Hi, I'd like you to start on a four-wheeled patrol robot. Customers in factories, substations and solar farms want to send their sensors on inspection rounds instead of a person. Plan on 100 a year. It has to turn round in a 1.2 m aisle, pass a 700 mm gate and drive under panels that hang 700 mm off the ground, antennas included. Keep it under 75 kg, without payload, so that a crew can lift it into a van. It should do at least 1.4 m/s, clear 70 mm obstacles, and climb and hold a 20 degree ramp with 30 kg on board. Two hours of patrol on a charge, at 48 V to suit the sites' chargers. The body with the drives and electronics must be IP54 and work in 35 °C air.

The customers' kit is fixed. There's a 65 mm square dome lidar (four M3 on 48 x 36), a 152 mm survey antenna with a 5/8-11 thread, two 235 mm whip antennas on magnetic feet, and a 13.3 inch monitor, 310 x 197 x 10 with VESA 75 holes, which needs cover from rain. The payload comes on its own rack, held by M6 screws on a 360 x 350 rectangle. If someone hits the stop or the power fails, the robot must stop and hold by itself, yet people must be able to push a dead one away. A site technician should be able to change the battery with hand tools.

Aim for 9,000 euros in parts and shop time, without the customers' kit. We're a small sheet-metal and machine shop. There's no money for moulds or dies, and our welded work moves by about a millimetre, so don't count on close fits across welds.

The designer's answer:

**What the aisle, the ramp and the rack ask**

I size everything at the limits: 75 kg plus 30 kg payload, or 1,030 N. On 20 degrees the pull is 1,030 x sin 20 = 352 N. On 330 mm tyres that is 352 x 0.165 / 4 = 14.5 N m a wheel.

Turning is harder. The rack stands ahead of the monitor, so I take its load 210 mm ahead of centre. With a 530 mm wheelbase each front tyre then carries 184 + 132 = 316 N. A tyre can't ask for more torque than slides it: 316 x 0.8 x 0.165 = 42 N m, or 52 N m on a floor with a friction of 1.0.

**Turning without steering gear**

Car-type steering with 35 degrees of lock has a turning radius of 530 / tan 35 = 757 mm at the rear axle's centre. Half the width on top makes a circle of over 2.1 m, so it fails the aisle. I steer by driving the two sides at different speeds. The rover measures 860 x 627 mm over the tyres, 1,064 mm corner to corner. A track of 520 mm, nearly equal to the wheelbase, gives the drives a good lever against the scrub.

One motor a side with chains would save two motors, but the chains need tensioning and guarding in the dirt. I use one drive per wheel. The frame is rigid and the soft tyres are the only suspension. Suspension arms would add joints at every wheel, which the price doesn't favour at walking pace.

**Four drives across one body**

Each wheel gets a 380 W, 0.8 N m motor at 4,500 rpm and a 50:1 planetary reducer. At 92% efficiency that gives 36 N m rated, and 55 N m at the driver's limit of 1.2 N m. The reducer bears 44 N m rated and 70 peak. The wheel turns at 90 rpm, or 1.55 m/s. A 30:1 reducer would peak at 33 N m and stall in a turn; 70:1 would reach only 1.1 m/s.

Reducer, motor, brake and encoder stand in line, 167 mm long. They end 5 mm from the centre plane, so opposite drives clear each other by 10 mm. The battery sits low between the axles.

**A wheel joint that comes out whole**

Two 6005 bearings, 36 mm apart, carry the wheel, so the reducer carries torque only. In a skid turn the outer bearing sees 316 x 68/36 + 253 x 165/36 = 1.76 kN, against a static rating of about 6.5 kN. A 20 mm axle would leave 0.4 mm outside the corners of the keyway for the reducer's 14 mm shaft. The 25 mm axle leaves 1.8 mm there, at its thread relief. It is turned from C45, with its seats ground.

The housing is turned from 6061-T6 bar, with both bearing seats cut in one chucking. A casting would need a pattern and the same boring afterwards. Its bolts go in from outside, and the 82 mm hole behind it passes the motor's 80 mm corners, so the whole drive slides out as one cartridge.

Cast wheels would need tooling too. Each rim is two 1.5 mm S355 dishes spun on one mandrel and bolted back to back, with a bought 4.10-6 tyre and tube.

**A frame that forgives its welds**

A folded box alone would need reinforcing at all four wheels. I weld fourteen pieces of 25 x 25 x 2 S235 tube instead, with 150 x 100 x 3 tube boxes for the drives. Each box ends in an 8 mm plate, machined before welding, so the housing has 0.4 mm of play in it. If welding pulls the hole further, it has to be bored afterwards.

Folded 1 and 1.5 mm DC01 sheet closes the frame's sides and ends. The upper shell is a second weldment, with 1.5 mm of play a side that shims take up. Laser-cut blanks and press-brake folds need no tools of their own.

**Magnets, a monitor and a rack on one deck**

An aluminium deck would be lighter, but the whips' magnets wouldn't hold. The deck is 800 x 380 x 1.5 mm steel with three stiffeners underneath. The rack uses the four front deck screws, and metal washers and bars carry the load past the gasket.

The monitor lies under a 3 mm acrylic case with drain notches and a hinged lid. A full seal there would add cost for a cover that only has to shed rain.

**Water out, heat out**

Foam gaskets seal the deck and the 2 mm aluminium belly tray. Stops set their squeeze: 5 to 3.5 mm above, 6 to 4 mm below. An 80 mm fan blows filtered air in at the front, and it leaves downward behind the skirts. If the filters halve its 64 m3/h, an estimated 170 W warms the air by about 16 K.

**Stopping, holding and being pushed**

Spring-applied brakes of 0.7 N m on the motors give 0.7 x 50 / 0.165 = 212 N a wheel. The four hold 848 N against the ramp's 352 N. Stronger brakes would risk lifting the rear wheels in a downhill stop. The stop button works a safety relay that cuts the contactor, the brakes' supply and the drivers' enable line. A key switch lifts the brakes from a small buffer pack, so a dead rover rolls.

**Battery and leads**

The bought lithium iron phosphate pack gives 48 V x 20 Ah = 960 Wh. It feeds a 60 A fuse, the main switch, a contactor and two dual drivers on the tray. Four leads run from each drive to its driver, and their loops let the tray down by 100 mm for unplugging. The deck's main leads have loops as well, so the deck can be stood beside the rover.

**Building it and opening it**

The frame is welded, coated and sealed round the drive boxes. Then come the fan, the switches and the tray, and after them the four drives, built on the bench. The shell is lowered on, shimmed and sealed, and the electronics plate follows. The battery goes in through a 370 x 224 mm window in that plate, under two straps. Deck and wheels come last. To change the battery, a technician takes out the six deck screws, four of which also hold the rack, lifts the rack off, stands the deck aside, moves the leads clear of the window, unplugs the pack and takes off the straps.

**Check against the brief**

- 1.2 m aisle: met unladen, 1,064 mm. With a front-heavy load the turning centre moves forward; a full spin allows it about 80 mm. With the load 210 mm ahead, a sum with sliding tyres gives about 125 mm, which misses. The load must sit within about 120 mm of centre, which gives about 70 mm; to be tested.
- 700 mm gate: met, 627 mm. 700 mm height: met, 635 mm, and about 680 mm with the lid open.
- 75 kg: I plan on 60 kg, but adding up the parts gives about 68 kg. Both are inside; to be weighed.
- 1.4 m/s: met, 1.55 m/s. 70 mm clearance: met, 81 mm under the screw heads, less about 4 mm of tyre sag. Climbing one with the wheels has yet to be worked out.
- 20 degree ramp with 30 kg: met for climbing (14.5 of 36 N m) and holding (2.4 times). A downhill stop without lifting the rear wheels: to be tested, with brakes within 20% of nominal and the payload's height settled first.
- Two hours at 48 V: to be tested. The pack allows a mean of 480 W. Whether the sites' chargers suit its voltage and socket has to be asked.
- IP54 and 35 °C air: to be tested. The units' ratings must cover about 51 °C inside. The monitor's case only sheds rain.
- Customers' kit and rack holes: met, with M3 on 48 x 36, 5/8-11, VESA 75 and M6 on 360 x 350. The rack's legs and the antennas stand in the lidar's view: its blind angles need working out, or it must stand higher.
- Stop, hold and push: provided for; to be tested.
- Battery change with hand tools: provided for, to be tested. The rack, the deck and some leads have to be moved first.
- 9,000 euros: not costed; quotes and shop hours at 100 a year are still to be added up. Bought drives and tyres, spun rims, and sawn and folded steel serve it.

Weak spots: loaded turns can take up to 42 N m, or 52 on a grippy floor, against the drives' rated 36, so they must be short. How short has to be calculated. A rigid frame can lift a wheel on rough ground. The bare deck sheet beyond the stiffeners' ends has to carry their load to the bars, and needs a bending sum and a load test. The case lid has no stay and is held open by hand.

design.py (build123d, millimetres) builds the pieces and their assembly, and ends with product, the parts list, where each made piece names the folder of its shop programs. Its other words: bodies: what moves as one, the first standing still; joins: how the copies of a body hold; joints: a tree, each at 0 in the pose drawn; stops: copies that meet at the end of a range; couples: gears, screws, belts and cables; rolls: how it runs on the floor; cables: drawn only; order: each copy with the way it comes from, and how far; show: about six seconds of the product at work; along: threaded on before the wire is fixed; carries: the load of its use; yearly: how many are made in a year; spec: the ratings, loads, sizes and flows of such a product; drives: what moves each axis; tools: tool points with their payload. Part 1 of 3:

FILE: design.py
"""Four-wheel skid-steered inspection rover. x forward, y left, z up; the floor is z = 0."""

import math
from copy import deepcopy

from build123d import *


# ---- Wheels
WHEELBASE, TRACK, TYRE_D = 530, 520, 330
AXLE_X, AXLE_Z, WHEEL_Y = WHEELBASE / 2, TYRE_D / 2, TRACK / 2
BEAD_D, RIM_D, RIM_DEPTH, RIM_T, RIM_BEND = 152, 175, 43, 1.5, 4  # 6 inch bead seat, for a 4.10-6 tyre
RIM_WEB_R, RIM_FLANGE_Z, RIM_FLANGE_R = 59, 38, 84
RIM_BOLTS, RIM_BOLT_PCD, WHEEL_PCD, SPIGOT_D = 8, 100, 66, 30
VALVE_R, VALVE_HOLE, VALVE_TURN = 67, 10, 45  # the stem stands square to the rim's cone, between two wheel bolts
CARCASS = [(86, 37), (103, 49), (123, 52), (141, 45), (153, 29), (159, 0)]  # radius, half width
TREAD = [(150, 46), (TYRE_D / 2, 0)]
CAVITY = [(86, 30), (103, 42), (122, 45), (137, 39), (147, 26), (152, 0)]
PITCHES, BEAD_TOE, WHISKER = 13, 26, 8
SIDE_RIBS = [(97, 45.7), (128, 50.9)]  # radius, half width
LUG = [(0, 7), (3, 15), (11, 15), (11, 7), (6, 0)]  # a quarter of an X
TYRE_TURNS = [3, -6, 3, 17]

# ---- Body
SHEET, PANEL, BEND_R = 1.5, 1, 1.5
DECK_L, DECK_W, DECK_Z, DECK_LIP, DECK_CORNER = 800, 380, 400, 12, 8
DECK_UNDER = DECK_Z - SHEET
DECK_SCREW_X, DECK_SCREW_Y, CAP_SPACER = 360, 175, 4
LOW_SCREWS = [(-DECK_SCREW_X, -DECK_SCREW_Y), (DECK_SCREW_X, -DECK_SCREW_Y), (-DECK_SCREW_X, DECK_SCREW_Y)]
TALL_SCREWS = [(0, -DECK_SCREW_Y), (DECK_SCREW_X, DECK_SCREW_Y), (0, DECK_SCREW_Y)]
STIFFENER_X, STIFFENER = (-75, 65, 210), (30, 326, 12)
REST_X, REST_Y, REST, DECK_HOLE = (-220, *STIFFENER_X), 181, (40, 6), 7  # the deck stands on eight bars between its screws
DECK_GAP, DECK_FOAM, GASKET_W = 3.5, 5, 10  # squeezed by 30 %
NUT_HEAD, NUT_HOLE = 1.5, 9  # M6 rivet nuts
SHELL_X, SHELL_Y, SHELL_Z, SHELL_FLANGE = DECK_L / 2 - 2.5, DECK_W / 2 - 2.5, DECK_UNDER - DECK_GAP, 20.5
SHELL_NOTCH = DECK_LIP - SHEET - DECK_GAP + 0.5  # clears the deck's corners
CORNER_SEALANT, BEAD = (20, 22, 9), (8, 4)
SHELL_PLAY, SHELL_HOLE, SIDE_SLOT, SHIM = 1.5, 8, (8, 6), (16, 22)  # between the two weldments; shims take up the play
SKIRT_END, SKIRT_MID, STEP_IN, STEP_OUT, LEAN = 82, 166, 140, 232, 11
SIDE_SCREW_X, SIDE_SCREW_Z = 163, 299
LIGHT_L, LIGHT_H, LIGHT_T, LIGHT_Z = 786, 13, 4, 381
LIGHT_LEAD_X, LIGHT_SLEEVE = 60, (5.5, 6)
POD, POD_Y, POD_DOWN = (60, 45, 30), 122, 31
POD_SCREWS, POD_BOSS = 40, 12
LEAD_DOWN, LEAD_HOLE, FRONT_LEADS, REAR_LEADS = 22, 8, (-22, 45), (74,)
STOP_DOWN, STOP_H, LEGEND, RESET_Y, RESET_D = 46, 32, (60, 0.5), -62, 19  # on the rear wall, where the head stands out beyond the deck
PANEL_HOLE, NOTCH = 22.3, (3.2, 1.8)  # IEC 60947-5-1 cut-out with its key notch

# ---- Frame
TUBE, TUBE_WALL, TUBE_R = 25, 2, 3
FRAME_X, FRAME_Y, FRAME_LOW, FRAME_TOP = 315, 135, 90, 315
RAIL_Y, CROSS_X, CROSS_L = FRAME_Y - TUBE / 2, FRAME_X - TUBE / 2, 2 * (FRAME_Y - TUBE)
TRAY_T, TRAY_PLAY, TRAY_SCREWS, TRAY_END_SCREWS = 2, 1, (-295, -177, -59, 59, 177, 295), (-45, 45)
FOAM, TRAY_GAP = 6, 4  # the tray nuts' tall heads stop the gasket's squeeze at a third
TRAY_TOP, DRAIN_X, DRAIN_HOLE = FRAME_LOW - TRAY_GAP, 135, 10
PANEL_LOW = TRAY_TOP - TRAY_T  # the panels hang past the gasket as a drip edge
LEDGE, LEDGE_LAP, SHELL_SCREW_X, SHELL_SCREW_Y, LIP_X, LIP_H = 30, 3, 333, 80, 180, 26
SWITCH_Z, KEY_SWITCH_Y, MAIN_Y, CHARGE_Y, CHARGE_D = 255, 0, -63, 65, 20
FAN, FAN_DEEP, FAN_BORE, FAN_PITCH, FAN_Z, HOOD = 80, 25, 76, 71.5, 245, (96, 16)  # it blows in through the front panel
VENT, VENT_Y, VENT_DEEP = (150, 26), 158, 10  # the air leaves downward, behind the skirts
BATTERY, BEARER_X, PAD, STRAP_W, STRAP_SCREW_Y, CRADLE_LIP = (310, 160, 150), 90, 4, 25, 97, 20
PAD_FOAM = 6  # squeezed by a third
BATTERY_Z = FRAME_LOW + TUBE + PANEL + PAD
STRAP_Z = FRAME_LOW + TUBE + NUT_HEAD
STRAP_H, STRAP_Y, STRAP_FOOT = BATTERY_Z + BATTERY[2] + PAD - STRAP_Z, BATTERY[1] / 2 + 0.5 + SHEET / 2, CROSS_L / 2 - 2

# ---- Drive boxes and guards
BOX_L, BOX_H, BOX_WALL, BOX_R, PLATE_T, PLATE_Y = 150, 100, 3, 6, 8, 188
BOX_PLAY, BOX_BEAD = 1.5, (6, 4)  # round each box in the side panel, closed with sealant
BOX_OFFSET = BOX_L / 2 - (FRAME_X - AXLE_X)
BOX_DEPTH = PLATE_Y - PLATE_T - (FRAME_Y - TUBE)
POST_L = FRAME_TOP - TUBE - AXLE_Z - BOX_H / 2
GUARD_D, GUARD_WALL, GUARD_REACH, GUARD_RUN, GUARD_ANGLE, GUARD_BEND = 22, 1.5, 67, 144, 50, 50

# ---- Drive cartridge: stations are distances from the centre plane
PILOT_D, PILOT_L, FLANGE_R, FLANGE_FLAT, FLANGE_T, BOLT_SQUARE = 82, 16, 60, 47, 10, 72
WELD_PLAY = 0.4  # on pilot and dowel: the drive plate is machined before it is welded
RING_BORE, RING_CORD, RING_GROOVE = 85, 2, (2.5, 1.5)  # O-ring 85 x 2, squeezed by 25 %
DOWEL_R, DOWEL_D, DOWEL_L, DOWEL_DEEP = 51, 5, 14, 6
NOSE_D, NOSE_L, THROAT_D, THROAT_L, TAP_DEPTH = 60, 59, 42, 3, 14  # the lock nut stands out of the short throat, where its 45 mm socket has room
BEARING_BORE, BEARING_D, BEARING_W, BEARING_SPAN, BEARING_IN = 25, 47, 12, 36, 2  # 6005-2RS
CLIP_D, CLIP_T, CLIP_SLOT = 49.5, 1.75, 1.85  # DIN 472 47 x 1.75
SEAL_BORE, SEAL_D, SEAL_W = 30, 52, 7  # DIN 3760 AS 30 x 52 x 7
HOUSING_Y = PLATE_Y
BEARING_Y = (HOUSING_Y - BEARING_IN, HOUSING_Y - BEARING_IN + BEARING_SPAN)
CLIP_Y, SPACER_D, SPACER_BORE, SPACER_L = BEARING_Y[1] + BEARING_W, 30, BEARING_BORE + 0.2, BEARING_SPAN - BEARING_W
OUTER_SPACER_D, OUTER_SPACER_L = BEARING_D - 0.1, SPACER_L - 0.1  # the shorter one, so that the nut doesn't load the balls
RIB_D, RIB_W = THROAT_D - 0.8, 3  # centres the inner spacer in the outer one until the axle is in
HUB_D, HUB_T, SPIGOT_L, HUB_Y = 84, 8, 6, WHEEL_Y - RIM_T
LOCK_NUT_W, AXLE_THREAD, AXLE_PITCH, RELIEF_D, RELIEF_W = 7, 8, 1.5, 22.8, 3  # M25 x 1.5
AXLE_END = BEARING_Y[0] - LOCK_NUT_W - 2
SHAFT_D, KEY_W, KEY_L, KEY_SEAT, KEY_TOP, KEYED_L, HOLLOW_D = 14, 5, 32, 4, 9.3, 35, 20  # DIN 6885 5 x 5
FRAME_60, CORNER_D, MOUNT_PCD, REGISTER_D, REGISTER_L = 60, 80, 70, 50, 3  # 60 mm servo flange
REDUCER_L, REDUCER_FLANGE, OUTPUT_L, RATIO = 62, 8, 40, 50
MOTOR_L, MOTOR_FLANGE, MOTOR_SHAFT, MOTOR_SHAFT_L, TAIL_D = 64, 6, 11, 22, 8
MOTOR_KEY_W, MOTOR_KEY_L, MOTOR_KEY_SEAT, MOTOR_KEY_TOP = 4, 14, 3, 7.3  # DIN 6885 4 x 4
BRAKE_D, BRAKE_L, BRAKE_PCD, BRAKE_HUB = 56, 29, 48, 14
ENCODER_D, ENCODER_L, ENCODER_PCD, ENCODER_SEAT = 38, 12, 30, 8
REDUCER_Y = HOUSING_Y - PILOT_L
MOTOR_Y = REDUCER_Y - REDUCER_L
BRAKE_Y = MOTOR_Y - MOTOR_L
ENCODER_Y = BRAKE_Y - BRAKE_L
KEY_Z, MOTOR_KEY_Z, TAIL_KEY_Z, SET_SCREW_Z = 22.5, 13, 5, 3.5

# ---- On the deck
CASE_REAR, CASE_FRONT, CASE_RIGHT, CASE_LEFT, CASE_H, ACRYLIC = -292, -47, -188, 178, 25, 3
CASE_L, CASE_W = CASE_FRONT - CASE_REAR, CASE_LEFT - CASE_RIGHT
CASE_X, CASE_Y, LID_Z = (CASE_FRONT + CASE_REAR) / 2, (CASE_LEFT + CASE_RIGHT) / 2, DECK_Z + CASE_H
FITTING_Y, FITTING_L, KNUCKLE, LEAF, LEAF_T, CATCH_OUT = (-167, -15, 137), 36, 3, 18, 2.5, 8
CATCH_Y, LIFT_Y, LIFT_OUT = FITTING_Y[::2], FITTING_Y[1], 12  # the middle tab has nothing under it, and is the finger lift
WEEP, WEEP_IN = (8, 2), 25  # two notches in each wall drain the case onto the deck
MAGNET_D, MAGNET_H = 4, 3
HINGE_X, HINGE_Z, LID_OPEN = CASE_FRONT + KNUCKLE, LID_Z + ACRYLIC + KNUCKLE, 75
MONITOR, MONITOR_AT, MONITOR_CHIN, BEZEL = (197, 310, 10), (-153, 16), 22, 5
VESA, MONITOR_LIFT = 75, 8  # VESA 75
POWER_PLUG_X, VIDEO_PLUG_X = -178, -143
GNSS_AT, FOOT_D, FOOT_H, MAST_D, MAST_L, DISH_D, DISH_RIM, DOME_H = (5, 0), 84, 16, 20, 90, 152, 20, 22
MAST_TOP, MAST_TOP_L, MAST_PITCH, MAST_STUD, MAST_STUD_L = 15.875, 22, 25.4 / 11, 10, 14  # 5/8-11 UNC and M10
MAST_RELIEF = [(1.6, 4.5, 1.5), (1.1, 3, 1)]  # depth and width of each thread's relief, and its chamfer
TNC_AT = (32, 4)
WHIPS, WHIP_FOOT, WHIP_H, WHIP_COILS = [(102, -10), (102, 44)], 30, 235, (73, 162)
LIDAR_AT, LIDAR, LIDAR_BODY, LIDAR_H, LIDAR_DOME, LIDAR_PORT_Z = (320, 0), 65, 33, 62, 47, 14
LIDAR_HOLES = (48, 36)
LIDAR_SOCKET, LIDAR_PLUG_L, LIDAR_SLOTS, LIDAR_SLOT, LIDAR_PITCH = 9, 38, 9, 4, 6.5
BRANCHES = [(263, -36, -11), (281, -48, 17)]  # x, y, turn
GROMMET_AT, GROMMET_HOLE = (163, 14), 18
GROMMET_LEADS = {"lidar": (0, -4, 6), "lidar supply": (0, 6.2, 2.5), "satellite": (0, 2, 4), "whip 1": (-5, 0, 2.5), "whip 2": (5, 1.2, 2.5)}  # x, y, diameter
WELL_AT, WELL_HOLE, WELL_LEADS, WELL_SLANT = (-110, 16), 30, [(-1, -3, 5), (-1, 3, 4.5)], -45  # under the monitor
LAMP_X, LAMP_Y, LAMP_PITCH, LAMP_D, LAMP_HOLE = 316, -161, 19, 10, 8
LAMPS = [(k - 2) * LAMP_PITCH for k in range(5)]
LAMP_BOARD, LAMP_BOARD_OFF, LAMP_POSTS, LAMP_POST_H = (100, 24), 7, [(-24, 6), (24, 6)], 8

# ---- Electronics: size, screw pattern and sockets (x, y, z, way out) of each unit
SHELF, MOUNT_X, MOUNT_H, SOCKET = (650, 324, 2), (-235, 0, 235), 15, 6
WINDOW, TRIM = (370, 224), (210, 6, 1)  # battery and straps lift out through the plate
SHELF_Z = FRAME_TOP + NUT_HEAD + MOUNT_H
SHELF_TOP = SHELF_Z + SHELF[2]
BOARD, BOARD_T, BOARD_AT, STANDOFF = (140, 80), 1.6, (-283, 60), 8
BOARD_HOLES, PLUG_ROW = [(x, y) for x in (-54, 0, 54) for y in (-20, 20)], 33
BOARD_PLUGS = {**{name: (x, PLUG_ROW) for name, x in (("supply", -60), ("front drive", -44), ("key", -22), ("battery", -4), ("rear drive", 14), ("buffer", 32), ("coil", 44), ("stop", 59))},
               **{name: (x, -PLUG_ROW) for name, x in (("fan", -60), ("lamps", -43), ("host", -25), ("front pods", -9), ("left light", 5), ("charger", 17), ("rear pods", 31), ("radio", 46), ("right light", 59))}}
DRIVER_X, STRIP_Y = 207, 138
CONVERTER = dict(size=(100, 44, 30), screws=(84, 28), fins=9, ports={"link": (50, 0, 12, "+x"), **{k: (-50, y, 12, "-x") for k, y in enumerate((-14, 0, 14), 1)}})
UNITS = {
    "Motor driver": dict(size=(90, 156, 36), screws=(70, 136), fins=0, ports={
        **{f"{name} {side}": (37, side * y, 36, "+z") for side in (1, -1) for name, y in (("phases", 70), ("hall", 50), ("brake", 30), ("encoder", 11))},
        **{f"{name} {side}": (x, side * 78, 22, way) for side, way in ((1, "+y"), (-1, "-y")) for name, x in (("power", 17), ("through", 35))}, "control": (15, 0, 36, "+z")}),
    "Fuse holder": dict(at=(-210, -88), size=(24, 48, 24), screws=(0, 32), fins=0, ports={"in": (12, -13, 14, "+x"), "out": (12, 13, 14, "+x")}),
    "Tap fuse": dict(at=(-208, 36), size=(20, 30, 18), screws=(0, 16), fins=0, ports={"in": (10, -7, 12, "+x"), "out": (10, 7, 12, "+x")}),
    "Contactor": dict(at=(-220, -34), size=(44, 50, 40), screws=(0, 34), fins=0, ports={
        "in": (22, -17, 16, "+x"), "out": (22, 0, 16, "+x"), "tap": (22, 17, 16, "+x"), "coil": (-8, 12, 40, "+z"), "mirror": (-8, -12, 40, "+z")}),
    "Safety relay": dict(at=(-284, -102), size=(80, 99, 23), screws=(0, 80), fins=0, ports={
        "board": (20, 38, 23, "+z"), "mirror": (20, 20, 23, "+z"), "reset": (-25, 38, 23, "+z"), "stop": (-25, 0, 23, "+z")}),
    "Charge guard": dict(at=(-215, 80), size=(34, 46, 22), screws=(0, 30), fins=0, ports={"battery": (17, -15, 12, "+x"), "socket": (17, 15, 12, "+x"), "pilot": (0, -7, 22, "+z")}),
    "Converter 24 V": dict(at=(-110, STRIP_Y), **CONVERTER),
    "Converter 12 V": dict(at=(90, STRIP_Y), turn=180, **CONVERTER),
    "Brake buffer": dict(at=(-80, -STRIP_Y), size=(80, 40, 36), screws=(64, 0), fins=0, ports={"board": (-40, 6, 24, "-x")}),
    "Radio receiver": dict(at=(-185, -147), size=(40, 26, 14), screws=(26, 0), fins=0, ports={"servo": (-20, 7, 7, "-x"), "aerial": (-20, -7, 7, "-x")}),
    "Computer": dict(at=(262, -55), size=(120, 100, 38), screws=(100, 80), fins=12, ports={
        "video": (-60, 36, 28, "-x"), "usb": (-60, 18, 28, "-x"), "power": (-32, 50, 12, "+y"), "host": (38, 50, 12, "+y"), "rtk": (-50, -50, 8, "-y"), "lan": (60, 35, 12, "+x")}),
    "RTK receiver": dict(at=(90, -STRIP_Y), size=(70, 44, 22), screws=(54, 0), fins=0, ports={"usb": (35, 0, 8, "+x"), "aerial": (0, 22, 10, "+y")}),
    "Router": dict(at=(250, 60), size=(90, 70, 26), screws=(70, 0), fins=0, ports={
        "power": (-35, 35, 12, "+y"), "lan": (45, -15, 12, "+x"), "lidar": (-45, -12, 14, "-x"), "whip 1": (-45, 6, 14, "-x"), "whip 2": (-45, 22, 14, "-x")}),
}
SHELF_UNITS = [name for name in UNITS if "at" in UNITS[name]]
BATTERY_PORTS = {name: (20 - BATTERY[0] / 2, y, BATTERY[2], "+z") for name, y in (("plus", -60), ("data", -15), ("minus", 10), ("tap", 38), ("charge", 65))}
HANDLE = (120, 20, 20)
MOTOR_PORTS = {"phases": (FRAME_60 / 2, 0, 88 - MOTOR_Y, "+x"), "hall": (FRAME_60 / 2, 0, 58 - MOTOR_Y, "+x")}
BRAKE_PORT, ENCODER_PORT = (BRAKE_D / 2 - 1, 0, BRAKE_Y - 28, "+x"), (ENCODER_D / 2 - 1, 0, ENCODER_L / 2, "+x")
SWITCH_DEEP, SWITCH_BODY, STOP_DEEP, STOP_BLOCK, RESET_DEEP, CHARGE_DEEP = 52, 44, 47, (30, 40), 30, 14
SWITCH_PORTS = {name: (x, SWITCH_BODY / 2, -42, "+y") for name, x in (("in", 12), ("out", -12))}
FAN_PORT = (FAN / 2 - 1, 0, FAN_DEEP / 2, "+x")

TRAY_NUTS = [(x, side * RAIL_Y) for side in (1, -1) for x in TRAY_SCREWS] + [(side * CROSS_X, y) for side in (-1, 1) for y in TRAY_END_SCREWS]
MOUNTS = [(x, side * RAIL_Y) for side in (1, -1) for x in MOUNT_X]
BOARD_POSTS = [(BOARD_AT[0] + y, BOARD_AT[1] - x) for x, y in BOARD_HOLES]  # the board lies across the plate
LENSES = [(LAMP_X + x, LAMP_Y) for x in LAMPS]

WAYS = {"+x": (1, 0, 0), "-x": (-1, 0, 0), "+y": (0, 1, 0), "-y": (0, -1, 0), "+z": (0, 0, 1), "-z": (0, 0, -1)}
UP, DOWN = (Align.CENTER, Align.CENTER, Align.MIN), (Align.CENTER, Align.CENTER, Align.MAX)
CUT, SIDES = Mode.SUBTRACT, (1, -1)


def tan(degrees):
    return math.tan(math.radians(degrees))


def ring(pcd, count, start=0):
    return [(pcd / 2 * math.cos(a), pcd / 2 * math.sin(a)) for a in (math.radians(start + 360 * k / count) for k in range(count))]


def grid(dx, dy, at=(0, 0)):
    return sorted({(at[0] + sx * dx / 2, at[1] + sy * dy / 2) for sx in SIDES for sy in SIDES})


DRIVER_SCREWS = [p for side in SIDES for p in grid(*UNITS["Motor driver"]["screws"], (side * DRIVER_X, 0))]
SHELF_SCREWS = [p for name in SHELF_UNITS for p in grid(*UNITS[name]["screws"], UNITS[name]["at"])]
MONITOR_SCREWS, LIDAR_SCREWS = grid(VESA, VESA, MONITOR_AT), grid(*LIDAR_HOLES, LIDAR_AT)
FAN_SCREWS, DRAINS, RIM_SCREWS = grid(FAN_PITCH, FAN_PITCH), grid(2 * DRAIN_X, 0), ring(RIM_BOLT_PCD, RIM_BOLTS, 180 / RIM_BOLTS)


def section(points, plane=Plane.XZ):
    """A closed outline, to be revolved or extruded."""
    with BuildSketch(plane) as outline:
        with BuildLine():
            Polyline(*points, close=True)
        make_face()
    return outline.sketch


def folded(middle, t, plane, r=BEND_R):
    """The section of sheet t thick that is folded along a middle line, with inside radius r."""
    points = [Vector(p) for p in middle]
    ways = [(b - a).normalized() for a, b in zip(points, points[1:])]
    faces, radii = {1: [], -1: []}, []
    for point, a, b in zip(points, [ways[0], *ways], [*ways, ways[-1]]):
        mitre = Vector(-a.Y - b.Y, a.X + b.X) * (t / 2 / (1 + a.dot(b)))
        for side in SIDES:
            faces[side].append(point + mitre * side)
            if abs(a.cross(b).Z) > 1e-6:
                radii.append((faces[side][-1], r if a.cross(b).Z * side > 0 else r + t))
    with BuildSketch(plane) as outline:
        with BuildLine():
            Polyline(*faces[1], *faces[-1][::-1], close=True)
        make_face()
        for corner, radius in radii:
            fillet(outline.vertices().sort_by_distance(corner)[0], radius)
    return outline.sketch


def plug(port, width=10):
    """A keyed plug in its socket, standing out of a unit's face."""
    with BuildPart() as body:
        with Locations(Plane(port[:3], z_dir=WAYS[port[3]])):
            Box(width, width, SOCKET)
            Box(width - 2, width - 2, SOCKET, align=UP)
            with Locations((0, width / 2 - 1, 0)):
                Box(2, 2, SOCKET - 1, align=UP)
    return body.part


def keyed_hole(d):
    """A panel cut-out with a notch at the top."""
    with BuildSketch() as outline:
        Circle(d / 2)
        Rectangle(NOTCH[0], d / 2 + NOTCH[1], align=(Align.CENTER, Align.MIN))
    return outline.sketch


def neck_lug(d, low):
    """It lies in the panel's notch, and keeps a switch from turning."""
    with BuildPart() as part:
        with Locations((0, 0, low)):
            Box(NOTCH[0] - 0.2, d / 2 + NOTCH[1] - 0.2, SHEET - 0.2, align=(Align.CENTER, Align.MIN, Align.MIN))
    return part.part


# ======== Frame

def tube(length, holes=()):
    """Square tube along x, with rivet nut holes in its upper wall."""
    with BuildPart() as part:
        with BuildSketch(Plane.YZ):
            RectangleRounded(TUBE, TUBE, TUBE_R)
            RectangleRounded(TUBE - 2 * TUBE_WALL, TUBE - 2 * TUBE_WALL, TUBE_R - TUBE_WALL, mode=CUT)
        extrude(amount=length / 2, both=True)
        for x in holes:
            with Locations((x, 0, 0)):
                Cylinder(NUT_HOLE / 2, TUBE, align=UP, mode=CUT)
    return part.part


def make_lower_rail():
    return tube(2 * FRAME_X, TRAY_SCREWS)


def make_upper_rail():
    return tube(2 * FRAME_X, MOUNT_X)


def make_cross_rail():
    return tube(CROSS_L)


def make_lower_cross_rail():
    return tube(CROSS_L, TRAY_END_SCREWS)


def make_battery_bearer():
    return tube(CROSS_L, (-STRAP_SCREW_Y, STRAP_SCREW_Y))


def make_frame_post():
    return tube(POST_L)


def make_drive_box():
    with BuildPart() as part:
        with BuildSketch():
            RectangleRounded(BOX_L, BOX_H, BOX_R)
            RectangleRounded(BOX_L - 2 * BOX_WALL, BOX_H - 2 * BOX_WALL, BOX_R - BOX_WALL, mode=CUT)
        extrude(amount=BOX_DEPTH)
    return part.part


def make_drive_plate():
    with BuildPart() as part:
        with BuildSketch():
            with Locations((BOX_OFFSET, 0)):
                RectangleRounded(BOX_L, BOX_H, BOX_R)
        extrude(amount=-PLATE_T)
        CounterSinkHole(PILOT_D / 2, PILOT_D / 2 + 1, counter_sink_angle=90)  # H7, with its lead-in
        with Locations(*grid(BOLT_SQUARE, BOLT_SQUARE)):
            Hole(8 / 2)  # M8
        with Locations((DOWEL_R, 0)):
            CounterSinkHole((DOWEL_D - 0.02) / 2, DOWEL_D / 2 + 0.4, DOWEL_DEEP, counter_sink_angle=90)  # blind: the dowel stops on its floor
    return part.part


def make_side_panel():
    """Closes the frame's side, and folds out to the skirt as the floor of the upper bay."""
    reach, high = SHELL_Y - SHEET - SHELL_PLAY - FRAME_Y, FRAME_TOP - FRAME_LOW
    with BuildPart() as part:
        extrude(folded([(PANEL / 2, PANEL_LOW - FRAME_TOP), (PANEL / 2, -PANEL / 2), (reach - PANEL / 2, -PANEL / 2), (reach - PANEL / 2, -LIP_H)], PANEL, Plane.YZ), FRAME_X, both=True)
        with Locations(*[(side * (LIP_X + FRAME_X) / 2, reach - PANEL - BEND_R - 0.5, 0) for side in SIDES]):
            Box(FRAME_X - LIP_X, 10, 2 * LIP_H, align=(Align.CENTER, Align.MIN, Align.CENTER), mode=CUT)
            with Locations((0, 0, -PANEL / 2)):
                Box(FRAME_X - LIP_X - 2 * PANEL, PANEL + BEND_R - 0.2, PANEL, align=(Align.CENTER, Align.MIN, Align.CENTER))  # runs out flat over the wheels
        with BuildSketch(Plane.XZ):
            with Locations(*[(side * (AXLE_X - BOX_OFFSET + BOX_R), AXLE_Z - FRAME_TOP) for side in SIDES]):
                RectangleRounded(BOX_L + 2 * (BOX_R + BOX_PLAY), BOX_H + 2 * BOX_PLAY, BOX_R + BOX_PLAY)
            with Locations(*grid(GUARD_RUN + (2 * GUARD_REACH - PANEL) / tan(GUARD_ANGLE), 0, (0, -high))):
                RectangleRounded(GUARD_D / math.sin(math.radians(GUARD_ANGLE)) + 3, TUBE + GUARD_D + 1, GUARD_D / 2)  # the guard passes through
        extrude(amount=PANEL + 1, both=True, mode=CUT)
        with Locations(*[Location((side * SIDE_SCREW_X, reach, SIDE_SCREW_Z - FRAME_TOP), (90, 0, 0)) for side in SIDES]):
            Cylinder(6.4 / 2, 6, mode=CUT)  # M5 clinch nuts
        with Locations((0, VENT_Y - FRAME_Y, 0)):
            Box(*VENT, 2 * PANEL + 1, mode=CUT)
    return part.part


def make_box_sealant():
    """A bead round three sides of a drive box, over the play in the side panel."""
    with BuildPart() as part:
        with BuildSketch():
            RectangleRounded(BOX_L + 2 * BOX_BEAD[0], BOX_H + 2 * BOX_BEAD[0], BOX_R + BOX_BEAD[0])
            RectangleRounded(BOX_L, BOX_H, BOX_R, mode=CUT)
        extrude(amount=BOX_BEAD[1])
        chamfer(part.faces().sort_by(Axis.Z)[-1].outer_wire().edges(), BOX_BEAD[1] - 1)
        split(bisect_by=Plane.YZ.offset(1 - BOX_L / 2))
    return part.part


def end_panel(z, openings):
    with BuildPart() as part:
        extrude(folded([(SHEET / 2, PANEL_LOW - FRAME_TOP), (SHEET / 2, -SHEET / 2), (LEDGE, -SHEET / 2)], SHEET, Plane.XZ), FRAME_Y + PANEL, both=True)
        with Locations(*[(SHELL_SCREW_X - FRAME_X, side * SHELL_SCREW_Y, 0) for side in SIDES]):
            Cylinder(8.7 / 2, 6, mode=CUT)  # M6 clinch nuts
        with BuildSketch(Plane.YZ):
            with Locations((0, z - FRAME_TOP)):
                add(openings)
        extrude(amount=SHEET, mode=CUT)
    return part.part


def make_front_panel():
    with BuildSketch() as openings:
        Circle(FAN_BORE / 2)
        for turn in (0, 90):
            Rectangle(FAN, 4, rotation=turn, mode=CUT)  # spokes, which carry the filter mat
        with Locations(*FAN_SCREWS):
            Circle(5.5 / 2)
    return end_panel(FAN_Z, openings.sketch)


def make_rear_panel():
    with BuildSketch() as openings:
        for y, d in ((KEY_SWITCH_Y, PANEL_HOLE), (MAIN_Y, PANEL_HOLE), (CHARGE_Y, CHARGE_D + 0.2)):
            with Locations((-y, 0)):
                add(keyed_hole(d))
    return end_panel(SWITCH_Z, openings.sketch)


def make_side_guard():
    reach = GUARD_REACH + GUARD_D
    foot = GUARD_RUN / 2 + reach / tan(GUARD_ANGLE)
    with BuildPart() as part:
        with BuildLine() as path:
            FilletPolyline((-foot, -GUARD_D), (-GUARD_RUN / 2, GUARD_REACH), (GUARD_RUN / 2, GUARD_REACH), (foot, -GUARD_D), radius=GUARD_BEND)
        with BuildSketch(Plane(path.line @ 0, z_dir=path.line % 0)):
            Circle(GUARD_D / 2)
            Circle(GUARD_D / 2 - GUARD_WALL, mode=CUT)
        sweep()
        split(bisect_by=Plane.XZ, keep=Keep.BOTTOM)  # coped flat to the lower rail
    return part.part


def make_belly_tray():
    with BuildPart() as part:
        with BuildSketch():
            RectangleRounded(2 * (FRAME_X - TRAY_PLAY), 2 * (FRAME_Y - TRAY_PLAY), 3)
        extrude(amount=-TRAY_T)
        for places, d in ((TRAY_NUTS, 7), (DRIVER_SCREWS, 4.5), (DRAINS, DRAIN_HOLE)):
            with Locations(*places):
                Hole(d / 2)
    return part.part


def make_tray_gasket():
    with BuildPart() as part:
        with BuildSketch():
            RectangleRounded(2 * (FRAME_X - TRAY_PLAY), 2 * (FRAME_Y - TRAY_PLAY), 3)
            RectangleRounded(2 * (FRAME_X - TUBE), CROSS_L, 3, mode=CUT)
            with Locations(*TRAY_NUTS):
                Circle(13.5 / 2, mode=CUT)
        extrude(amount=FOAM)
    return part.part


def make_battery_cradle():
    x = BATTERY[0] / 2 + 1 + PANEL / 2
    with BuildPart() as part:
        extrude(folded([(-x, CRADLE_LIP), (-x, PANEL / 2), (x, PANEL / 2), (x, CRADLE_LIP)], PANEL, Plane.XZ), BATTERY[1] / 2 - 2, both=True)
    return part.part


def make_battery_strap():
    y, foot, top = STRAP_Y, STRAP_FOOT, STRAP_H + SHEET / 2
    with BuildPart() as part:
        extrude(folded([(-foot, SHEET / 2), (-y, SHEET / 2), (-y, top), (y, top), (y, SHEET / 2), (foot, SHEET / 2)], SHEET, Plane.YZ), STRAP_W / 2, both=True)
        with Locations(*grid(0, 2 * STRAP_SCREW_Y)):
            Cylinder(6.6 / 2, 6, mode=CUT)
    return part.part


def make_battery_pad():
    with BuildPart() as part:
        with BuildSketch():
            RectangleRounded(STRAP_W, BATTERY[1] - 8, 3)
        extrude(amount=PAD_FOAM)
    return part.part


def make_electronics_plate():
    with BuildPart() as part:
        with BuildSketch():
            RectangleRounded(SHELF[0], SHELF[1], 8)
            RectangleRounded(*WINDOW, 6, mode=CUT)
            with Locations(*MOUNTS):
                Circle(6.6 / 2, mode=CUT)
            with Locations(*SHELF_SCREWS):
                Circle(4.5 / 2, mode=CUT)
            with Locations(*BOARD_POSTS):
                Circle(4.2 / 2, mode=CUT)  # M3 clinch standoffs
        extrude(amount=SHELF[2])
    return part.part


def make_controller_board():
    with BuildPart() as part:
        with BuildSketch():
            Rectangle(*BOARD)
            with Locations(*BOARD_HOLES):
                Circle(3.2 / 2, mode=CUT)
        extrude(amount=BOARD_T)
    return part.part


def make_indicator_board():
    with BuildPart() as part:
        with BuildSketch():
            Rectangle(*LAMP_BOARD)
            with Locations(*LAMP_POSTS):
                Circle(3.2 / 2, mode=CUT)
        extrude(amount=BOARD_T)
    return part.part


# ======== Shell and deck

def make_skirt():
    tab, notch, end = DECK_L / 2 - DECK_CORNER - 1, SHELL_X - SHELL_NOTCH * tan(LEAN), SHELL_X - SKIRT_END * tan(LEAN)
    half = [(tab, 1), (tab, -SHELL_NOTCH), (notch, -SHELL_NOTCH), (end, -SKIRT_END), (STEP_OUT, -SKIRT_END), (STEP_IN, -SKIRT_MID)]
    with BuildPart() as part:
        extrude(folded([(-SHEET / 2, -SKIRT_MID), (-SHEET / 2, -SHEET / 2), (-SHELL_FLANGE, -SHEET / 2)], SHEET, Plane.YZ), SHELL_X, both=True)
        extrude(section(half + [(-x, z) for x, z in half[::-1]]), 2 * SHELL_FLANGE, both=True, mode=Mode.INTERSECT)
        with Locations(*[(x, DECK_SCREW_Y - SHELL_Y, 0) for x in (-DECK_SCREW_X, 0, DECK_SCREW_X)]):
            Cylinder(NUT_HOLE / 2, 6, mode=CUT)
        with BuildSketch(Plane.XZ):
            with Locations(*[(side * SIDE_SCREW_X, SIDE_SCREW_Z - SHELL_Z) for side in SIDES]):
                SlotOverall(*SIDE_SLOT)
            with Locations((LIGHT_LEAD_X, LIGHT_Z - SHELL_Z)):
                Circle(LIGHT_SLEEVE[0] / 2)
        extrude(amount=SHEET, mode=CUT)
    return part.part


WALL = Plane((0, 0, 0), x_dir=(0, 1, 0), z_dir=(1, 0, -tan(LEAN)))  # the outer face of an end wall


def end_wall(leads, buttons=()):
    deep, inside, half = SHELL_Z - FRAME_TOP - SHEET / 2, SHEET / 2 * math.hypot(1, tan(LEAN)), SHELL_Y - SHEET
    middle = [(-SHELL_FLANGE, -SHEET / 2), (-inside - SHEET / 2 * tan(LEAN), -SHEET / 2), (-inside - deep * tan(LEAN), -deep), (FRAME_X - LEDGE_LAP - SHELL_X, -deep)]
    with BuildPart() as part:
        extrude(folded(middle, SHEET, Plane.XZ), half, both=True)
        with BuildSketch(WALL):
            with Locations(*grid(2 * half, 0)):
                Rectangle(2 * (SHELL_FLANGE - SHEET), 11)
                Rectangle(DECK_CORNER + 1, 2 * SHELL_NOTCH + 1)
        extrude(amount=SHELL_FLANGE + 2, both=True, mode=CUT)
        with BuildSketch(WALL):
            with Locations(*[(side * POD_Y, -POD_DOWN) for side in SIDES]):
                Circle(POD_BOSS / 2 + 0.25)
                with Locations(*grid(POD_SCREWS, 0)):
                    Circle(4.5 / 2)
            with Locations(*[(y, -LEAD_DOWN) for y in leads]):
                Circle(LEAD_HOLE / 2)
            for y, hole in buttons:
                with Locations((y, -STOP_DOWN)):
                    add(hole)
        extrude(amount=2 * SHEET, both=True, mode=CUT)
        with Locations(*[(SHELL_SCREW_X - SHELL_X, side * SHELL_SCREW_Y, -deep) for side in SIDES]):
            Cylinder(SHELL_HOLE / 2, 6, mode=CUT)
    return part.part


def make_front_wall():
    return end_wall(FRONT_LEADS)


def make_rear_wall():
    return end_wall(REAR_LEADS, [(0, keyed_hole(PANEL_HOLE)), (RESET_Y, Circle(RESET_D / 2 + 0.1))])


def make_deck():
    with BuildPart() as part:
        for plane, across, along in ((Plane.YZ, DECK_W, DECK_L), (Plane.XZ, DECK_L, DECK_W)):
            edge = (across - SHEET) / 2
            extrude(folded([(-edge, -DECK_LIP), (-edge, -SHEET / 2), (edge, -SHEET / 2), (edge, -DECK_LIP)], SHEET, plane), along / 2 - DECK_CORNER, both=True)
        for places, d in ((LOW_SCREWS + TALL_SCREWS, DECK_HOLE), ([GROMMET_AT], GROMMET_HOLE), ([WELL_AT], WELL_HOLE), (MONITOR_SCREWS, 4.5), (LIDAR_SCREWS, 3.4), (LENSES, LAMP_HOLE)):
            with Locations(*places):
                Hole(d / 2)
    return part.part


def make_deck_corner():
    """Welded into the notch between two lips, and ground flush."""
    with BuildPart() as part:
        with BuildSketch(Plane.XZ) as profile:
            Rectangle(DECK_CORNER, DECK_LIP, align=(Align.MIN, Align.MAX))
            fillet(profile.vertices().sort_by_distance((DECK_CORNER, 0))[0], BEND_R + SHEET)
        revolve(axis=Axis.Z, revolution_arc=90)
    return part.part


def make_deck_stiffener():
    """Its toes are stitch-welded to the deck, which closes the section."""
    x, length, low = (STIFFENER[0] - SHEET) / 2, STIFFENER[1], SHEET / 2 - STIFFENER[2]
    with BuildPart() as part:
        extrude(folded([(-x, 0), (-x, low), (x, low), (x, 0)], SHEET, Plane.XZ), length / 2, both=True)
    return part.part


def make_deck_rest():
    with BuildPart() as part:
        Box(*REST, DECK_GAP, align=UP)
    return part.part


def make_deck_gasket():
    length, width = 2 * (SHELL_X - SHELL_FLANGE), 2 * (SHELL_Y - SHELL_FLANGE)
    with BuildPart() as part:
        with BuildSketch():
            RectangleRounded(length + 2 * GASKET_W, width + 2 * GASKET_W, 10)
            RectangleRounded(length, width, 3, mode=CUT)
            with Locations(*LOW_SCREWS, *TALL_SCREWS):
                Circle(21 / 2)
                Circle(13 / 2, mode=CUT)
        extrude(amount=DECK_FOAM)
    return part.part


def corner_sealant(side):
    """Stops the notch in a corner of the shell, clear of the deck's corner."""
    (long, wide, deep), inside = CORNER_SEALANT, -SHEET * math.hypot(1, tan(LEAN))
    top, low = inside - SHEET * tan(LEAN), inside - (SHEET + deep) * tan(LEAN)
    with BuildPart() as part:
        extrude(section([(top, -SHEET), (low, -SHEET - deep), (top - long, -SHEET - deep), (top - long, -SHEET)]), wide, dir=(0, -side, 0))
        Box(2 * (DECK_CORNER - (DECK_L / 2 - SHELL_X)) + 1, 2 * (DECK_CORNER - (DECK_W / 2 - SHELL_Y) - SHEET) + 1, 2 * SHELL_NOTCH + 1, mode=CUT)
    return part.part


def make_left_corner_sealant():
    return corner_sealant(1)


def make_right_corner_sealant():
    return corner_sealant(-1)


def make_seam_sealant():
    """A bead in the angle between the shell and the frame's top."""
    with BuildPart() as part:
        with BuildSketch() as outline:
            Rectangle(2 * (FRAME_X - LEDGE_LAP), 2 * (SHELL_Y - SHEET))
            offset(amount=-BEAD[0], mode=CUT)
        extrude(outline.sketch, BEAD[1])
        chamfer(part.faces().sort_by(Axis.Z)[-1].inner_wires()[0].edges(), BEAD[1] - 1)
    return part.part


def case_wall(length):
    with BuildPart() as part:
        Box(length, CASE_H, ACRYLIC, align=(Align.CENTER, Align.MIN, Align.CENTER))
        with BuildSketch():
            with Locations(*grid(length - 2 * WEEP_IN, 0)):
                RectangleRounded(WEEP[0], 2 * WEEP[1], 1)
        extrude(amount=ACRYLIC, both=True, mode=CUT)
    return part.part


def make_case_long_wall():
    return case_wall(CASE_W - 2 * ACRYLIC)


def make_case_short_wall():
    return case_wall(CASE_L)


def make_case_lid():
    with BuildPart() as part:
        with BuildSketch() as outline:
            Rectangle(CASE_L, CASE_W)
            with Locations(*[(-CASE_L / 2, y - CASE_Y) for y in CATCH_Y]):
                RectangleRounded(2 * CATCH_OUT, FITTING_L, 2)
                with Locations((-CATCH_OUT / 2, 0)):
                    Circle(MAGNET_D / 2 + 0.1, mode=CUT)
            with Locations((-CASE_L / 2, LIFT_Y - CASE_Y)):
                RectangleRounded(2 * LIFT_OUT, FITTING_L, 4)
            fillet(outline.vertices().filter_by(lambda v: abs(v.Y) > CASE_W / 2 - 0.1), 1)
        extrude(amount=ACRYLIC)
    return part.part


def make_antenna_post():
    r, top, stud, end = MAST_D / 2, MAST_TOP / 2, MAST_STUD / 2, MAST_L + MAST_TOP_L
    (top_deep, top_wide, top_lead), (deep, wide, lead) = MAST_RELIEF
    with BuildPart() as part:
        revolve(section([(0, -MAST_STUD_L), (stud - lead, -MAST_STUD_L), (stud, lead - MAST_STUD_L), (stud, -wide), (stud - deep, -wide), (stud - deep, 0), (r - 0.5, 0), (r, 0.5), (r, MAST_L - 0.5),
                         (r - 0.5, MAST_L), (top - top_deep, MAST_L), (top - top_deep, MAST_L + top_wide), (top, MAST_L + top_wide), (top, end - top_lead), (top - top_lead, end), (0, end)]), Axis.Z)
    return part.part


# ======== Wheel joint

def flange_outline(plane=Plane.XY):
    with BuildSketch(plane) as outline:
        Circle(FLANGE_R)
        with Locations((-FLANGE_FLAT, 0)):
            Rectangle(2 * FLANGE_R, 2 * FLANGE_FLAT, align=(Align.MIN, Align.CENTER), mode=Mode.INTERSECT)
    return outline.sketch


def housing_profile():
    pilot, seat, nose, groove = (PILOT_D - WELD_PLAY) / 2, BEARING_D / 2, NOSE_D / 2, CLIP_Y - HOUSING_Y
    outside = [(pilot - 1, -PILOT_L), (pilot, 1 - PILOT_L), (pilot, 0), (FLANGE_R, 0), (FLANGE_R, FLANGE_T), (nose + 3, FLANGE_T), (nose, FLANGE_T + 3), (nose, NOSE_L - 1), (nose - 1, NOSE_L)]
    seal, floor, throat = SEAL_D / 2, NOSE_L - SEAL_W, -BEARING_IN - THROAT_L
    inside = [(seal + 0.5, NOSE_L), (seal, NOSE_L - 1), (seal, floor), (seat + 0.5, floor), (seat, floor - 1), (seat, groove + CLIP_SLOT), (CLIP_D / 2, groove + CLIP_SLOT), (CLIP_D / 2, groove), (seat, groove),
              (seat, -BEARING_IN), (THROAT_D / 2, -BEARING_IN), (THROAT_D / 2, throat), (REGISTER_D / 2, throat), (REGISTER_D / 2, 0.5 - PILOT_L), (REGISTER_D / 2 + 0.5, -PILOT_L)]
    return outside, inside


def make_bearing_housing():
    outside, inside = housing_profile()
    with BuildPart() as part:
        revolve(section(outside + inside), Axis.Z)
        extrude(flange_outline(), 2 * NOSE_L, both=True, mode=Mode.INTERSECT)
        with Locations(*grid(BOLT_SQUARE, BOLT_SQUARE)):
            Hole(9 / 2)
        with Locations((DOWEL_R, 0)):
            Hole((DOWEL_D + WELD_PLAY) / 2)
        with BuildSketch():
            Circle(RING_BORE / 2 + RING_GROOVE[0])
            Circle(RING_BORE / 2, mode=CUT)
        extrude(amount=RING_GROOVE[1], mode=CUT)
        with Locations(Plane.XY.offset(-PILOT_L)):
            with Locations(*ring(MOUNT_PCD, 4)):
                Cylinder(5 / 2, TAP_DEPTH, align=UP, mode=CUT)  # M5
                Cylinder(4.2 / 2, TAP_DEPTH + 2, align=UP, mode=CUT)
    return part.part


def make_housing_ring():
    with BuildPart() as part:
        Torus((RING_BORE + RING_CORD) / 2, RING_CORD / 2)
    return part.part


def axle_profile():
    end, shoulder, r, land, hub, spigot = AXLE_END - HUB_Y, CLIP_Y - HUB_Y, BEARING_BORE / 2, SEAL_BORE / 2, HUB_D / 2, SPIGOT_D / 2
    relief, seat = end + AXLE_THREAD, r + 0.005  # k6
    outside = [(r - 1, end), (r, end + 1), (r, relief), (RELIEF_D / 2, relief), (RELIEF_D / 2, relief + RELIEF_W), (seat - 0.4, relief + RELIEF_W), (seat, relief + RELIEF_W + 1), (seat, shoulder),
               (land - 0.7, shoulder), (land, shoulder + 2), (land, -HUB_T), (hub - 0.5, -HUB_T), (hub, 0.5 - HUB_T), (hub, -0.5), (hub - 0.5, 0), (spigot, 0), (spigot, SPIGOT_L - 1), (spigot - 1, SPIGOT_L)]
    inside = [(HOLLOW_D / 2, SPIGOT_L), (HOLLOW_D / 2, end + KEYED_L), (SHAFT_D / 2, end + KEYED_L), (SHAFT_D / 2, end + 0.5), (SHAFT_D / 2 + 0.5, end)]
    return outside, inside


def make_axle():
    outside, inside = axle_profile()
    with BuildPart() as part:
        revolve(section(outside + inside), Axis.Z)
        with Locations((0, 0, AXLE_END - HUB_Y)):
            Box(KEY_TOP, KEY_W, KEYED_L, align=(Align.MIN, Align.CENTER, Align.MIN), mode=CUT)
        with Locations(*ring(WHEEL_PCD, 4)):
            Hole(8 / 2)  # M8
    return part.part


def spacer_rib():
    r, low, high = RIB_D / 2, (SPACER_L - RIB_W) / 2, (SPACER_L + RIB_W) / 2
    return [(r - 0.5, low), (r, low + 0.5), (r, high - 0.5), (r - 0.5, high)]


def make_bearing_spacer():
    with BuildPart() as part:
        Cylinder(SPACER_D / 2, SPACER_L, align=UP)
        Hole(SPACER_BORE / 2)
        chamfer(part.edges().filter_by(GeomType.CIRCLE), 0.3)
        revolve(section([(SPACER_D / 2, (SPACER_L - RIB_W) / 2), *spacer_rib(), (SPACER_D / 2, (SPACER_L + RIB_W) / 2)]), Axis.Z)
    return part.part


def make_outer_spacer():
    with BuildPart() as part:
        Cylinder(OUTER_SPACER_D / 2, OUTER_SPACER_L, align=UP)
        Hole(THROAT_D / 2)
        chamfer(part.edges().filter_by(GeomType.CIRCLE), 0.3)
    return part.part


RIM_SEAT = (BEAD_D - RIM_T) / 2
RIM_LINE = [(SPIGOT_D / 2 + 0.1, RIM_T / 2), (RIM_WEB_R, RIM_T / 2), (RIM_SEAT, RIM_T / 2 + RIM_SEAT - RIM_WEB_R), (RIM_SEAT, RIM_FLANGE_Z), (RIM_FLANGE_R, RIM_FLANGE_Z), (RIM_D / 2, RIM_DEPTH)]
VALVE = Plane((*ring(2 * VALVE_R, 1, VALVE_TURN)[0], RIM_T / 2 + VALVE_R - RIM_WEB_R), z_dir=(*ring(2, 1, VALVE_TURN + 180)[0], 1))
RIM_HOLES = [(ring(WHEEL_PCD, 4), 9), (RIM_SCREWS, 6.6)]


def make_inner_rim_half():
    with BuildPart() as part:
        revolve(folded(RIM_LINE, RIM_T, Plane.XZ, RIM_BEND), Axis.Z)
        for places, d in RIM_HOLES:
            with Locations(*places):
                Hole(d / 2)
    return part.part


def make_rim_half():
    """The outer half, which alone has the valve's hole."""
    with BuildPart() as part:
        add(make_inner_rim_half())
        with Locations(VALVE):
            Cylinder(VALVE_HOLE / 2, 4 * RIM_T, mode=CUT)
    return part.part


def tyre_section(half, foot):
    """A section of arcs through the points of half, three to an arc, that runs down both sides to the points of foot."""
    points = half + [(r, -z) for r, z in half[-2::-1]]
    with BuildSketch(Plane.XZ) as outline:
        with BuildLine():
            for k in range(0, len(points) - 2, 2):
                ThreePointArc(*points[k:k + 3])
            Polyline(points[0], *foot, *[(r, -z) for r, z in foot[::-1]], points[-1])
        make_face()
    return outline.sketch


def lug(outline, radius, z, slope, high=None, whiskers=()):
    """One tread block, standing on the carcass at that radius and z: flat-topped if it has a height, else cut to the tread's crown."""
    seat = Plane((-radius, 0, z), x_dir=(0, -1, 0), z_dir=(-math.cos(math.radians(slope)), 0, math.sin(math.radians(slope))))
    with BuildPart() as part:
        extrude(section(outline, seat.offset(-3)), 3 + (high or 10), dir=seat.z_dir)
        for spot in whiskers:
            with Locations(seat.offset(high).location * Pos(*spot)):
                Cone(0.6, 0.4, WHISKER, align=UP)  # left by the mould's vents
        if not high:
            revolve(tyre_section(TREAD, [(BEAD_D / 2, TREAD[0][1])]), Axis.Z, mode=Mode.INTERSECT)
    return part.part

def make_tyre():
    upper = LUG + [(-x, y) for x, y in LUG[:0:-1]]
    cross = upper[:5] + [(x, -y) for x, y in LUG[-2::-1]] + [(-x, -y) for x, y in LUG[1:]] + upper[6:]
    vee = [(x, y - 8) for x, y in upper[:4] + [(4, 1), (-4, 1)] + upper[6:]]
    bar = [(-6, -7), (6, -7), (7, 8), (-7, 8)]
    rows = [(lug(cross, 158, 0, 0), [0.25])]
    for side in SIDES:
        rows += [(lug(cross, 155, side * 20, side * 16), [0.75]), (lug([(x, -side * y) for x, y in vee], 150, side * 35, side * 33, 5, grid(14, 0, (0, -side * 3))), [0.25]),
                 (lug([(x, -side * y) for x, y in bar], 135, side * 48, side * 66, 3), [0.35, 0.85])]
    blocks = [deepcopy(block).rotate(Axis.Z, (k + phase) * 360 / PITCHES) for block, phases in rows for phase in phases for k in range(PITCHES)]
    with BuildPart() as carcass:
        revolve(tyre_section(CARCASS, [(BEAD_D / 2 + 4, CARCASS[0][1]), (BEAD_D / 2, CARCASS[0][1] - 4)]), Axis.Z)
        Cylinder(CARCASS[-1][0] + 1.5, 2)  # the rib along the crown
        Cylinder(BEAD_D / 2, 2, mode=CUT)
        for r, z in SIDE_RIBS:
            with Locations((0, 0, z), (0, 0, -z)):
                Torus(r, 1.3)
    with BuildPart() as cavity:
        revolve(tyre_section(CAVITY, [(BEAD_D / 2, BEAD_TOE), (BEAD_D / 2 - 1, BEAD_TOE)]), Axis.Z)
    return carcass.part + blocks - cavity.part


def make_inner_tube():
    foot = [(BEAD_D / 2 + 1, BEAD_TOE - 1), (BEAD_D / 2 + 1, 16), (RIM_WEB_R + 3, 1)]
    with BuildPart() as part:
        revolve(tyre_section([(r - 0.2, z * 0.98) for r, z in CAVITY], foot), Axis.Z)
        revolve(tyre_section([(r - 1.8, max(z - 4, 0)) for r, z in CAVITY], [(BEAD_D / 2 + 3, BEAD_TOE - 3)]), Axis.Z, mode=CUT)
        with Locations(VALVE.offset(-3)):
            Cylinder(3.5, 18, align=UP)
            with Locations((0, 0, 18)):
                Cylinder(4.5, 10, align=UP)  # valve cap
    return part.part


def make_axle_plug():
    with BuildPart() as part:
        revolve(section([(0, 1.5), (11, 1.5), (12, 0), (HOLLOW_D / 2 + 0.2, 0), (HOLLOW_D / 2 + 0.2, -6), (9, -7), (8, -7), (8, 0), (0, 0)]), Axis.Z)
    return part.part


def make_bearing_inner_ring():
    with BuildPart() as part:
        Cylinder(16, BEARING_W, align=UP)
        Hole(BEARING_BORE / 2)
        chamfer(part.edges().filter_by(GeomType.CIRCLE).sort_by(SortBy.RADIUS)[:2], 0.6)
    return part.part


def make_bearing_outer_ring():
    r, w = BEARING_D / 2, BEARING_W
    with BuildPart() as part:
        revolve(section([(16.05, 0.4), (20, 0.4), (20, 0), (r - 0.6, 0), (r, 0.6), (r, w - 0.6), (r - 0.6, w), (20, w), (20, w - 0.4), (16.05, w - 0.4)]), Axis.Z)
    return part.part


def make_circlip():
    with BuildPart() as part:
        with BuildSketch():
            Circle(CLIP_D / 2)
            with Locations((0, -1)):
                Circle(CLIP_D / 2 - 3.4, mode=CUT)
            with Locations((-6.5, -20.5), (6.5, -20.5)):
                Circle(3)
                Circle(1.25, mode=CUT)
            with Locations((0, -CLIP_D / 2)):
                Rectangle(7.3, 14, mode=CUT)
        extrude(amount=CLIP_T)
    return part.part


def make_shaft_seal():
    r, lip = SEAL_D / 2 + 0.15, SEAL_BORE / 2  # the rubber jacket is 0.3 over its bore
    with BuildPart() as part:
        revolve(section([(r, SEAL_W), (r, 0.5), (r - 0.5, 0), (r - 2, 0), (r - 2, 5), (lip + 3, 5), (lip + 3, 1), (lip + 1, 1), (lip, 2), (lip + 1.2, 4.5), (lip, 6.4), (lip, SEAL_W)]), Axis.Z)
    return part.part


def make_lock_nut():
    with BuildPart() as part:
        revolve(section([(BEARING_BORE / 2, 0), (19, 0), (19, LOCK_NUT_W - 1.7), (16, LOCK_NUT_W), (BEARING_BORE / 2, LOCK_NUT_W)]), Axis.Z)
        with PolarLocations(19, 4):
            Box(4, 5, 2 * LOCK_NUT_W, mode=CUT)
    return part.part


def key_bar(length, width, seat, z, high):
    """A round-ended key along z, or its keyway, from radius seat outward."""
    with BuildPart() as part:
        with BuildSketch(Plane.YZ.offset(seat)):
            with Locations((0, z)):
                SlotOverall(length, width, rotation=90)
        extrude(amount=high)
    return part.part


def make_axle_key():
    return key_bar(KEY_L, KEY_W, KEY_SEAT, 0, KEY_W)


def make_motor_key():
    return key_bar(MOTOR_KEY_L, MOTOR_KEY_W, MOTOR_KEY_SEAT, 0, MOTOR_KEY_W)


def make_brake_key():
    return key_bar(8, 2, TAIL_D / 2 - 1.2, 0, 2)


def servo_flange(z):
    with BuildSketch(Plane.XY.offset(z)) as outline:
        Rectangle(FRAME_60, FRAME_60)
        Circle(CORNER_D / 2, mode=Mode.INTERSECT)
    return outline.sketch


def make_reducer_case():
    with BuildPart() as part:
        Cylinder(FRAME_60 / 2 - 0.5, REDUCER_L, align=DOWN)
        Cylinder(CORNER_D / 2, REDUCER_FLANGE, align=DOWN)
        Cylinder(REGISTER_D / 2 - 0.01, REGISTER_L, align=UP)
        chamfer(part.edges().group_by(Axis.Z)[-1], 0.5)
        extrude(servo_flange(-REDUCER_L), REDUCER_FLANGE + 2)
        revolve(section([(0, REGISTER_L), (8.55, REGISTER_L), (8.55, -14), (22, -14), (22, -36), (10.05, -36), (10.05, 4 - REDUCER_L), (REGISTER_D / 2, 4 - REDUCER_L), (REGISTER_D / 2, -REDUCER_L), (0, -REDUCER_L)]), Axis.Z, mode=CUT)
        with Locations(*ring(MOUNT_PCD, 4)):
            Cylinder(5.5 / 2, REDUCER_FLANGE, align=DOWN, mode=CUT)
        with Locations(*[(x, y, -REDUCER_L) for x, y in ring(MOUNT_PCD, 4, 45)]):
            Cylinder(4 / 2, REDUCER_FLANGE + 2, align=UP, mode=CUT)
    return part.part


def make_reducer_output():
    r = SHAFT_D / 2 - 0.01
    with BuildPart() as part:
        revolve(section([(0, OUTPUT_L), (r - 0.5, OUTPUT_L), (r, OUTPUT_L - 0.5), (r, REGISTER_L), (8.5, REGISTER_L), (8.5, -14.1), (21, -14.1), (21, -28), (0, -28)]), Axis.Z)
        add(key_bar(KEY_L, KEY_W, KEY_SEAT, KEY_Z, KEY_W), mode=CUT)
    return part.part


def make_reducer_input():
    low, floor = 5 - REDUCER_L, MOTOR_SHAFT_L + 1 - REDUCER_L
    with BuildPart() as part:
        revolve(section([(MOTOR_SHAFT / 2, low), (10, low), (10, -35.9), (14, -35.9), (14, -28.1), (0, -28.1), (0, floor), (MOTOR_SHAFT / 2, floor)]), Axis.Z)
        chamfer(part.edges().group_by(Axis.Z)[0].sort_by(SortBy.LENGTH)[0], 0.5)
        with Locations((0, 0, low)):
            Box(MOTOR_KEY_TOP, MOTOR_KEY_W, floor - low, align=(Align.MIN, Align.CENTER, Align.MIN), mode=CUT)
    return part.part


def make_motor_stator():
    with BuildPart() as part:
        extrude(servo_flange(0), -MOTOR_L)
        with Locations(*[(x, y, -MOTOR_FLANGE) for x, y in ring(CORNER_D + 4, 4, 45)]):
            Cylinder(11.5, MOTOR_L, align=DOWN, mode=CUT)  # way for the screws
        Cylinder(REGISTER_D / 2 - 0.01, REGISTER_L, align=UP)
        front, tail = MOTOR_SHAFT / 2 + 0.05, TAIL_D / 2 + 0.05
        revolve(section([(0, REGISTER_L), (front, REGISTER_L), (front, -10), (15.5, -10), (15.5, 10 - MOTOR_L), (tail, 10 - MOTOR_L), (tail, -MOTOR_L), (0, -MOTOR_L)]), Axis.Z, mode=CUT)
        with Locations(*ring(MOUNT_PCD, 4, 45)):
            Hole(4.5 / 2)
        with Locations(*[(x, -y, -MOTOR_L) for x, y in ring(BRAKE_PCD, 3, 60)]):
            Cylinder(3 / 2, 8, align=UP, mode=CUT)
        add([plug(port) for port in MOTOR_PORTS.values()])
    return part.part


def make_motor_rotor():
    front, tail, end = MOTOR_SHAFT / 2 - 0.01, TAIL_D / 2 - 0.01, -MOTOR_L - BRAKE_L - ENCODER_SEAT
    with BuildPart() as part:
        revolve(section([(0, MOTOR_SHAFT_L), (front - 0.5, MOTOR_SHAFT_L), (front, MOTOR_SHAFT_L - 0.5), (front, -10.1), (15, -10.1), (15, 10.1 - MOTOR_L), (tail, 10.1 - MOTOR_L), (tail, end + 0.5), (tail - 0.5, end), (0, end)]), Axis.Z)
        add(key_bar(MOTOR_KEY_L, MOTOR_KEY_W, MOTOR_KEY_SEAT, MOTOR_KEY_Z, MOTOR_KEY_W), mode=CUT)
        add(key_bar(8, 2, TAIL_D / 2 - 1.2, -MOTOR_L - TAIL_KEY_Z, 2), mode=CUT)
    return part.part


def make_brake_body():
    """Coil, springs and armature plate, on three sleeves round the disc."""
    with BuildPart() as part:
        with Locations((0, 0, 5.2)):
            Cylinder(BRAKE_D / 2, BRAKE_L - 5.2, align=UP)
        with Locations(*ring(BRAKE_PCD, 3, 60)):
            Cylinder(5.5 / 2, 6, align=UP)
            Hole(3.2 / 2)
        Hole(BRAKE_HUB / 2 + 0.5)
        with Locations(*[(x, y, BRAKE_L) for x, y in ring(ENCODER_PCD, 2, 90)]):
            Cylinder(3 / 2, 6, align=DOWN, mode=CUT)
        add(plug(BRAKE_PORT, 7))
    return part.part


def make_brake_disc():
    with BuildPart() as part:
        with Locations((0, 0, 0.1)):
            Cylinder(20, 5, align=UP)
            Cylinder(BRAKE_HUB / 2, 10, align=UP)
        Hole(TAIL_D / 2)
        Box(TAIL_D / 2 + 1, 2, 30, align=(Align.MIN, Align.CENTER, Align.CENTER), mode=CUT)
    return part.part


SET_SCREW = Plane((0, 0, SET_SCREW_Z), z_dir=(*ring(2, 1, 120)[0], 0))  # between two of the brake's screws


def make_encoder_case():
    with BuildPart() as part:
        Cylinder(ENCODER_D / 2, ENCODER_L, align=UP)
        revolve(section([(0, 0), (7.05, 0), (7.05, 1.5), (11.5, 1.5), (11.5, 10), (0, 10)]), Axis.Z, mode=CUT)
        with Locations(SET_SCREW):
            Cylinder(3.4 / 2, ENCODER_D, align=UP, mode=CUT)  # way for the set screw and its key
        with Locations(*[(x, y, ENCODER_L) for x, y in ring(ENCODER_PCD, 2, 90)]):
            CounterBoreHole(3.2 / 2, 3, ENCODER_L - ENCODER_SEAT)
        add(plug(ENCODER_PORT, 7))
    return part.part


def make_encoder_disc():
    with BuildPart() as part:
        revolve(section([(TAIL_D / 2, 0.5), (7, 0.5), (7, 6.5), (11, 6.5), (11, 7.5), (TAIL_D / 2, 7.5)]), Axis.Z)
        with Locations(SET_SCREW):
            Cylinder(3 / 2, 8, align=UP, mode=CUT)  # M3
    return part.part
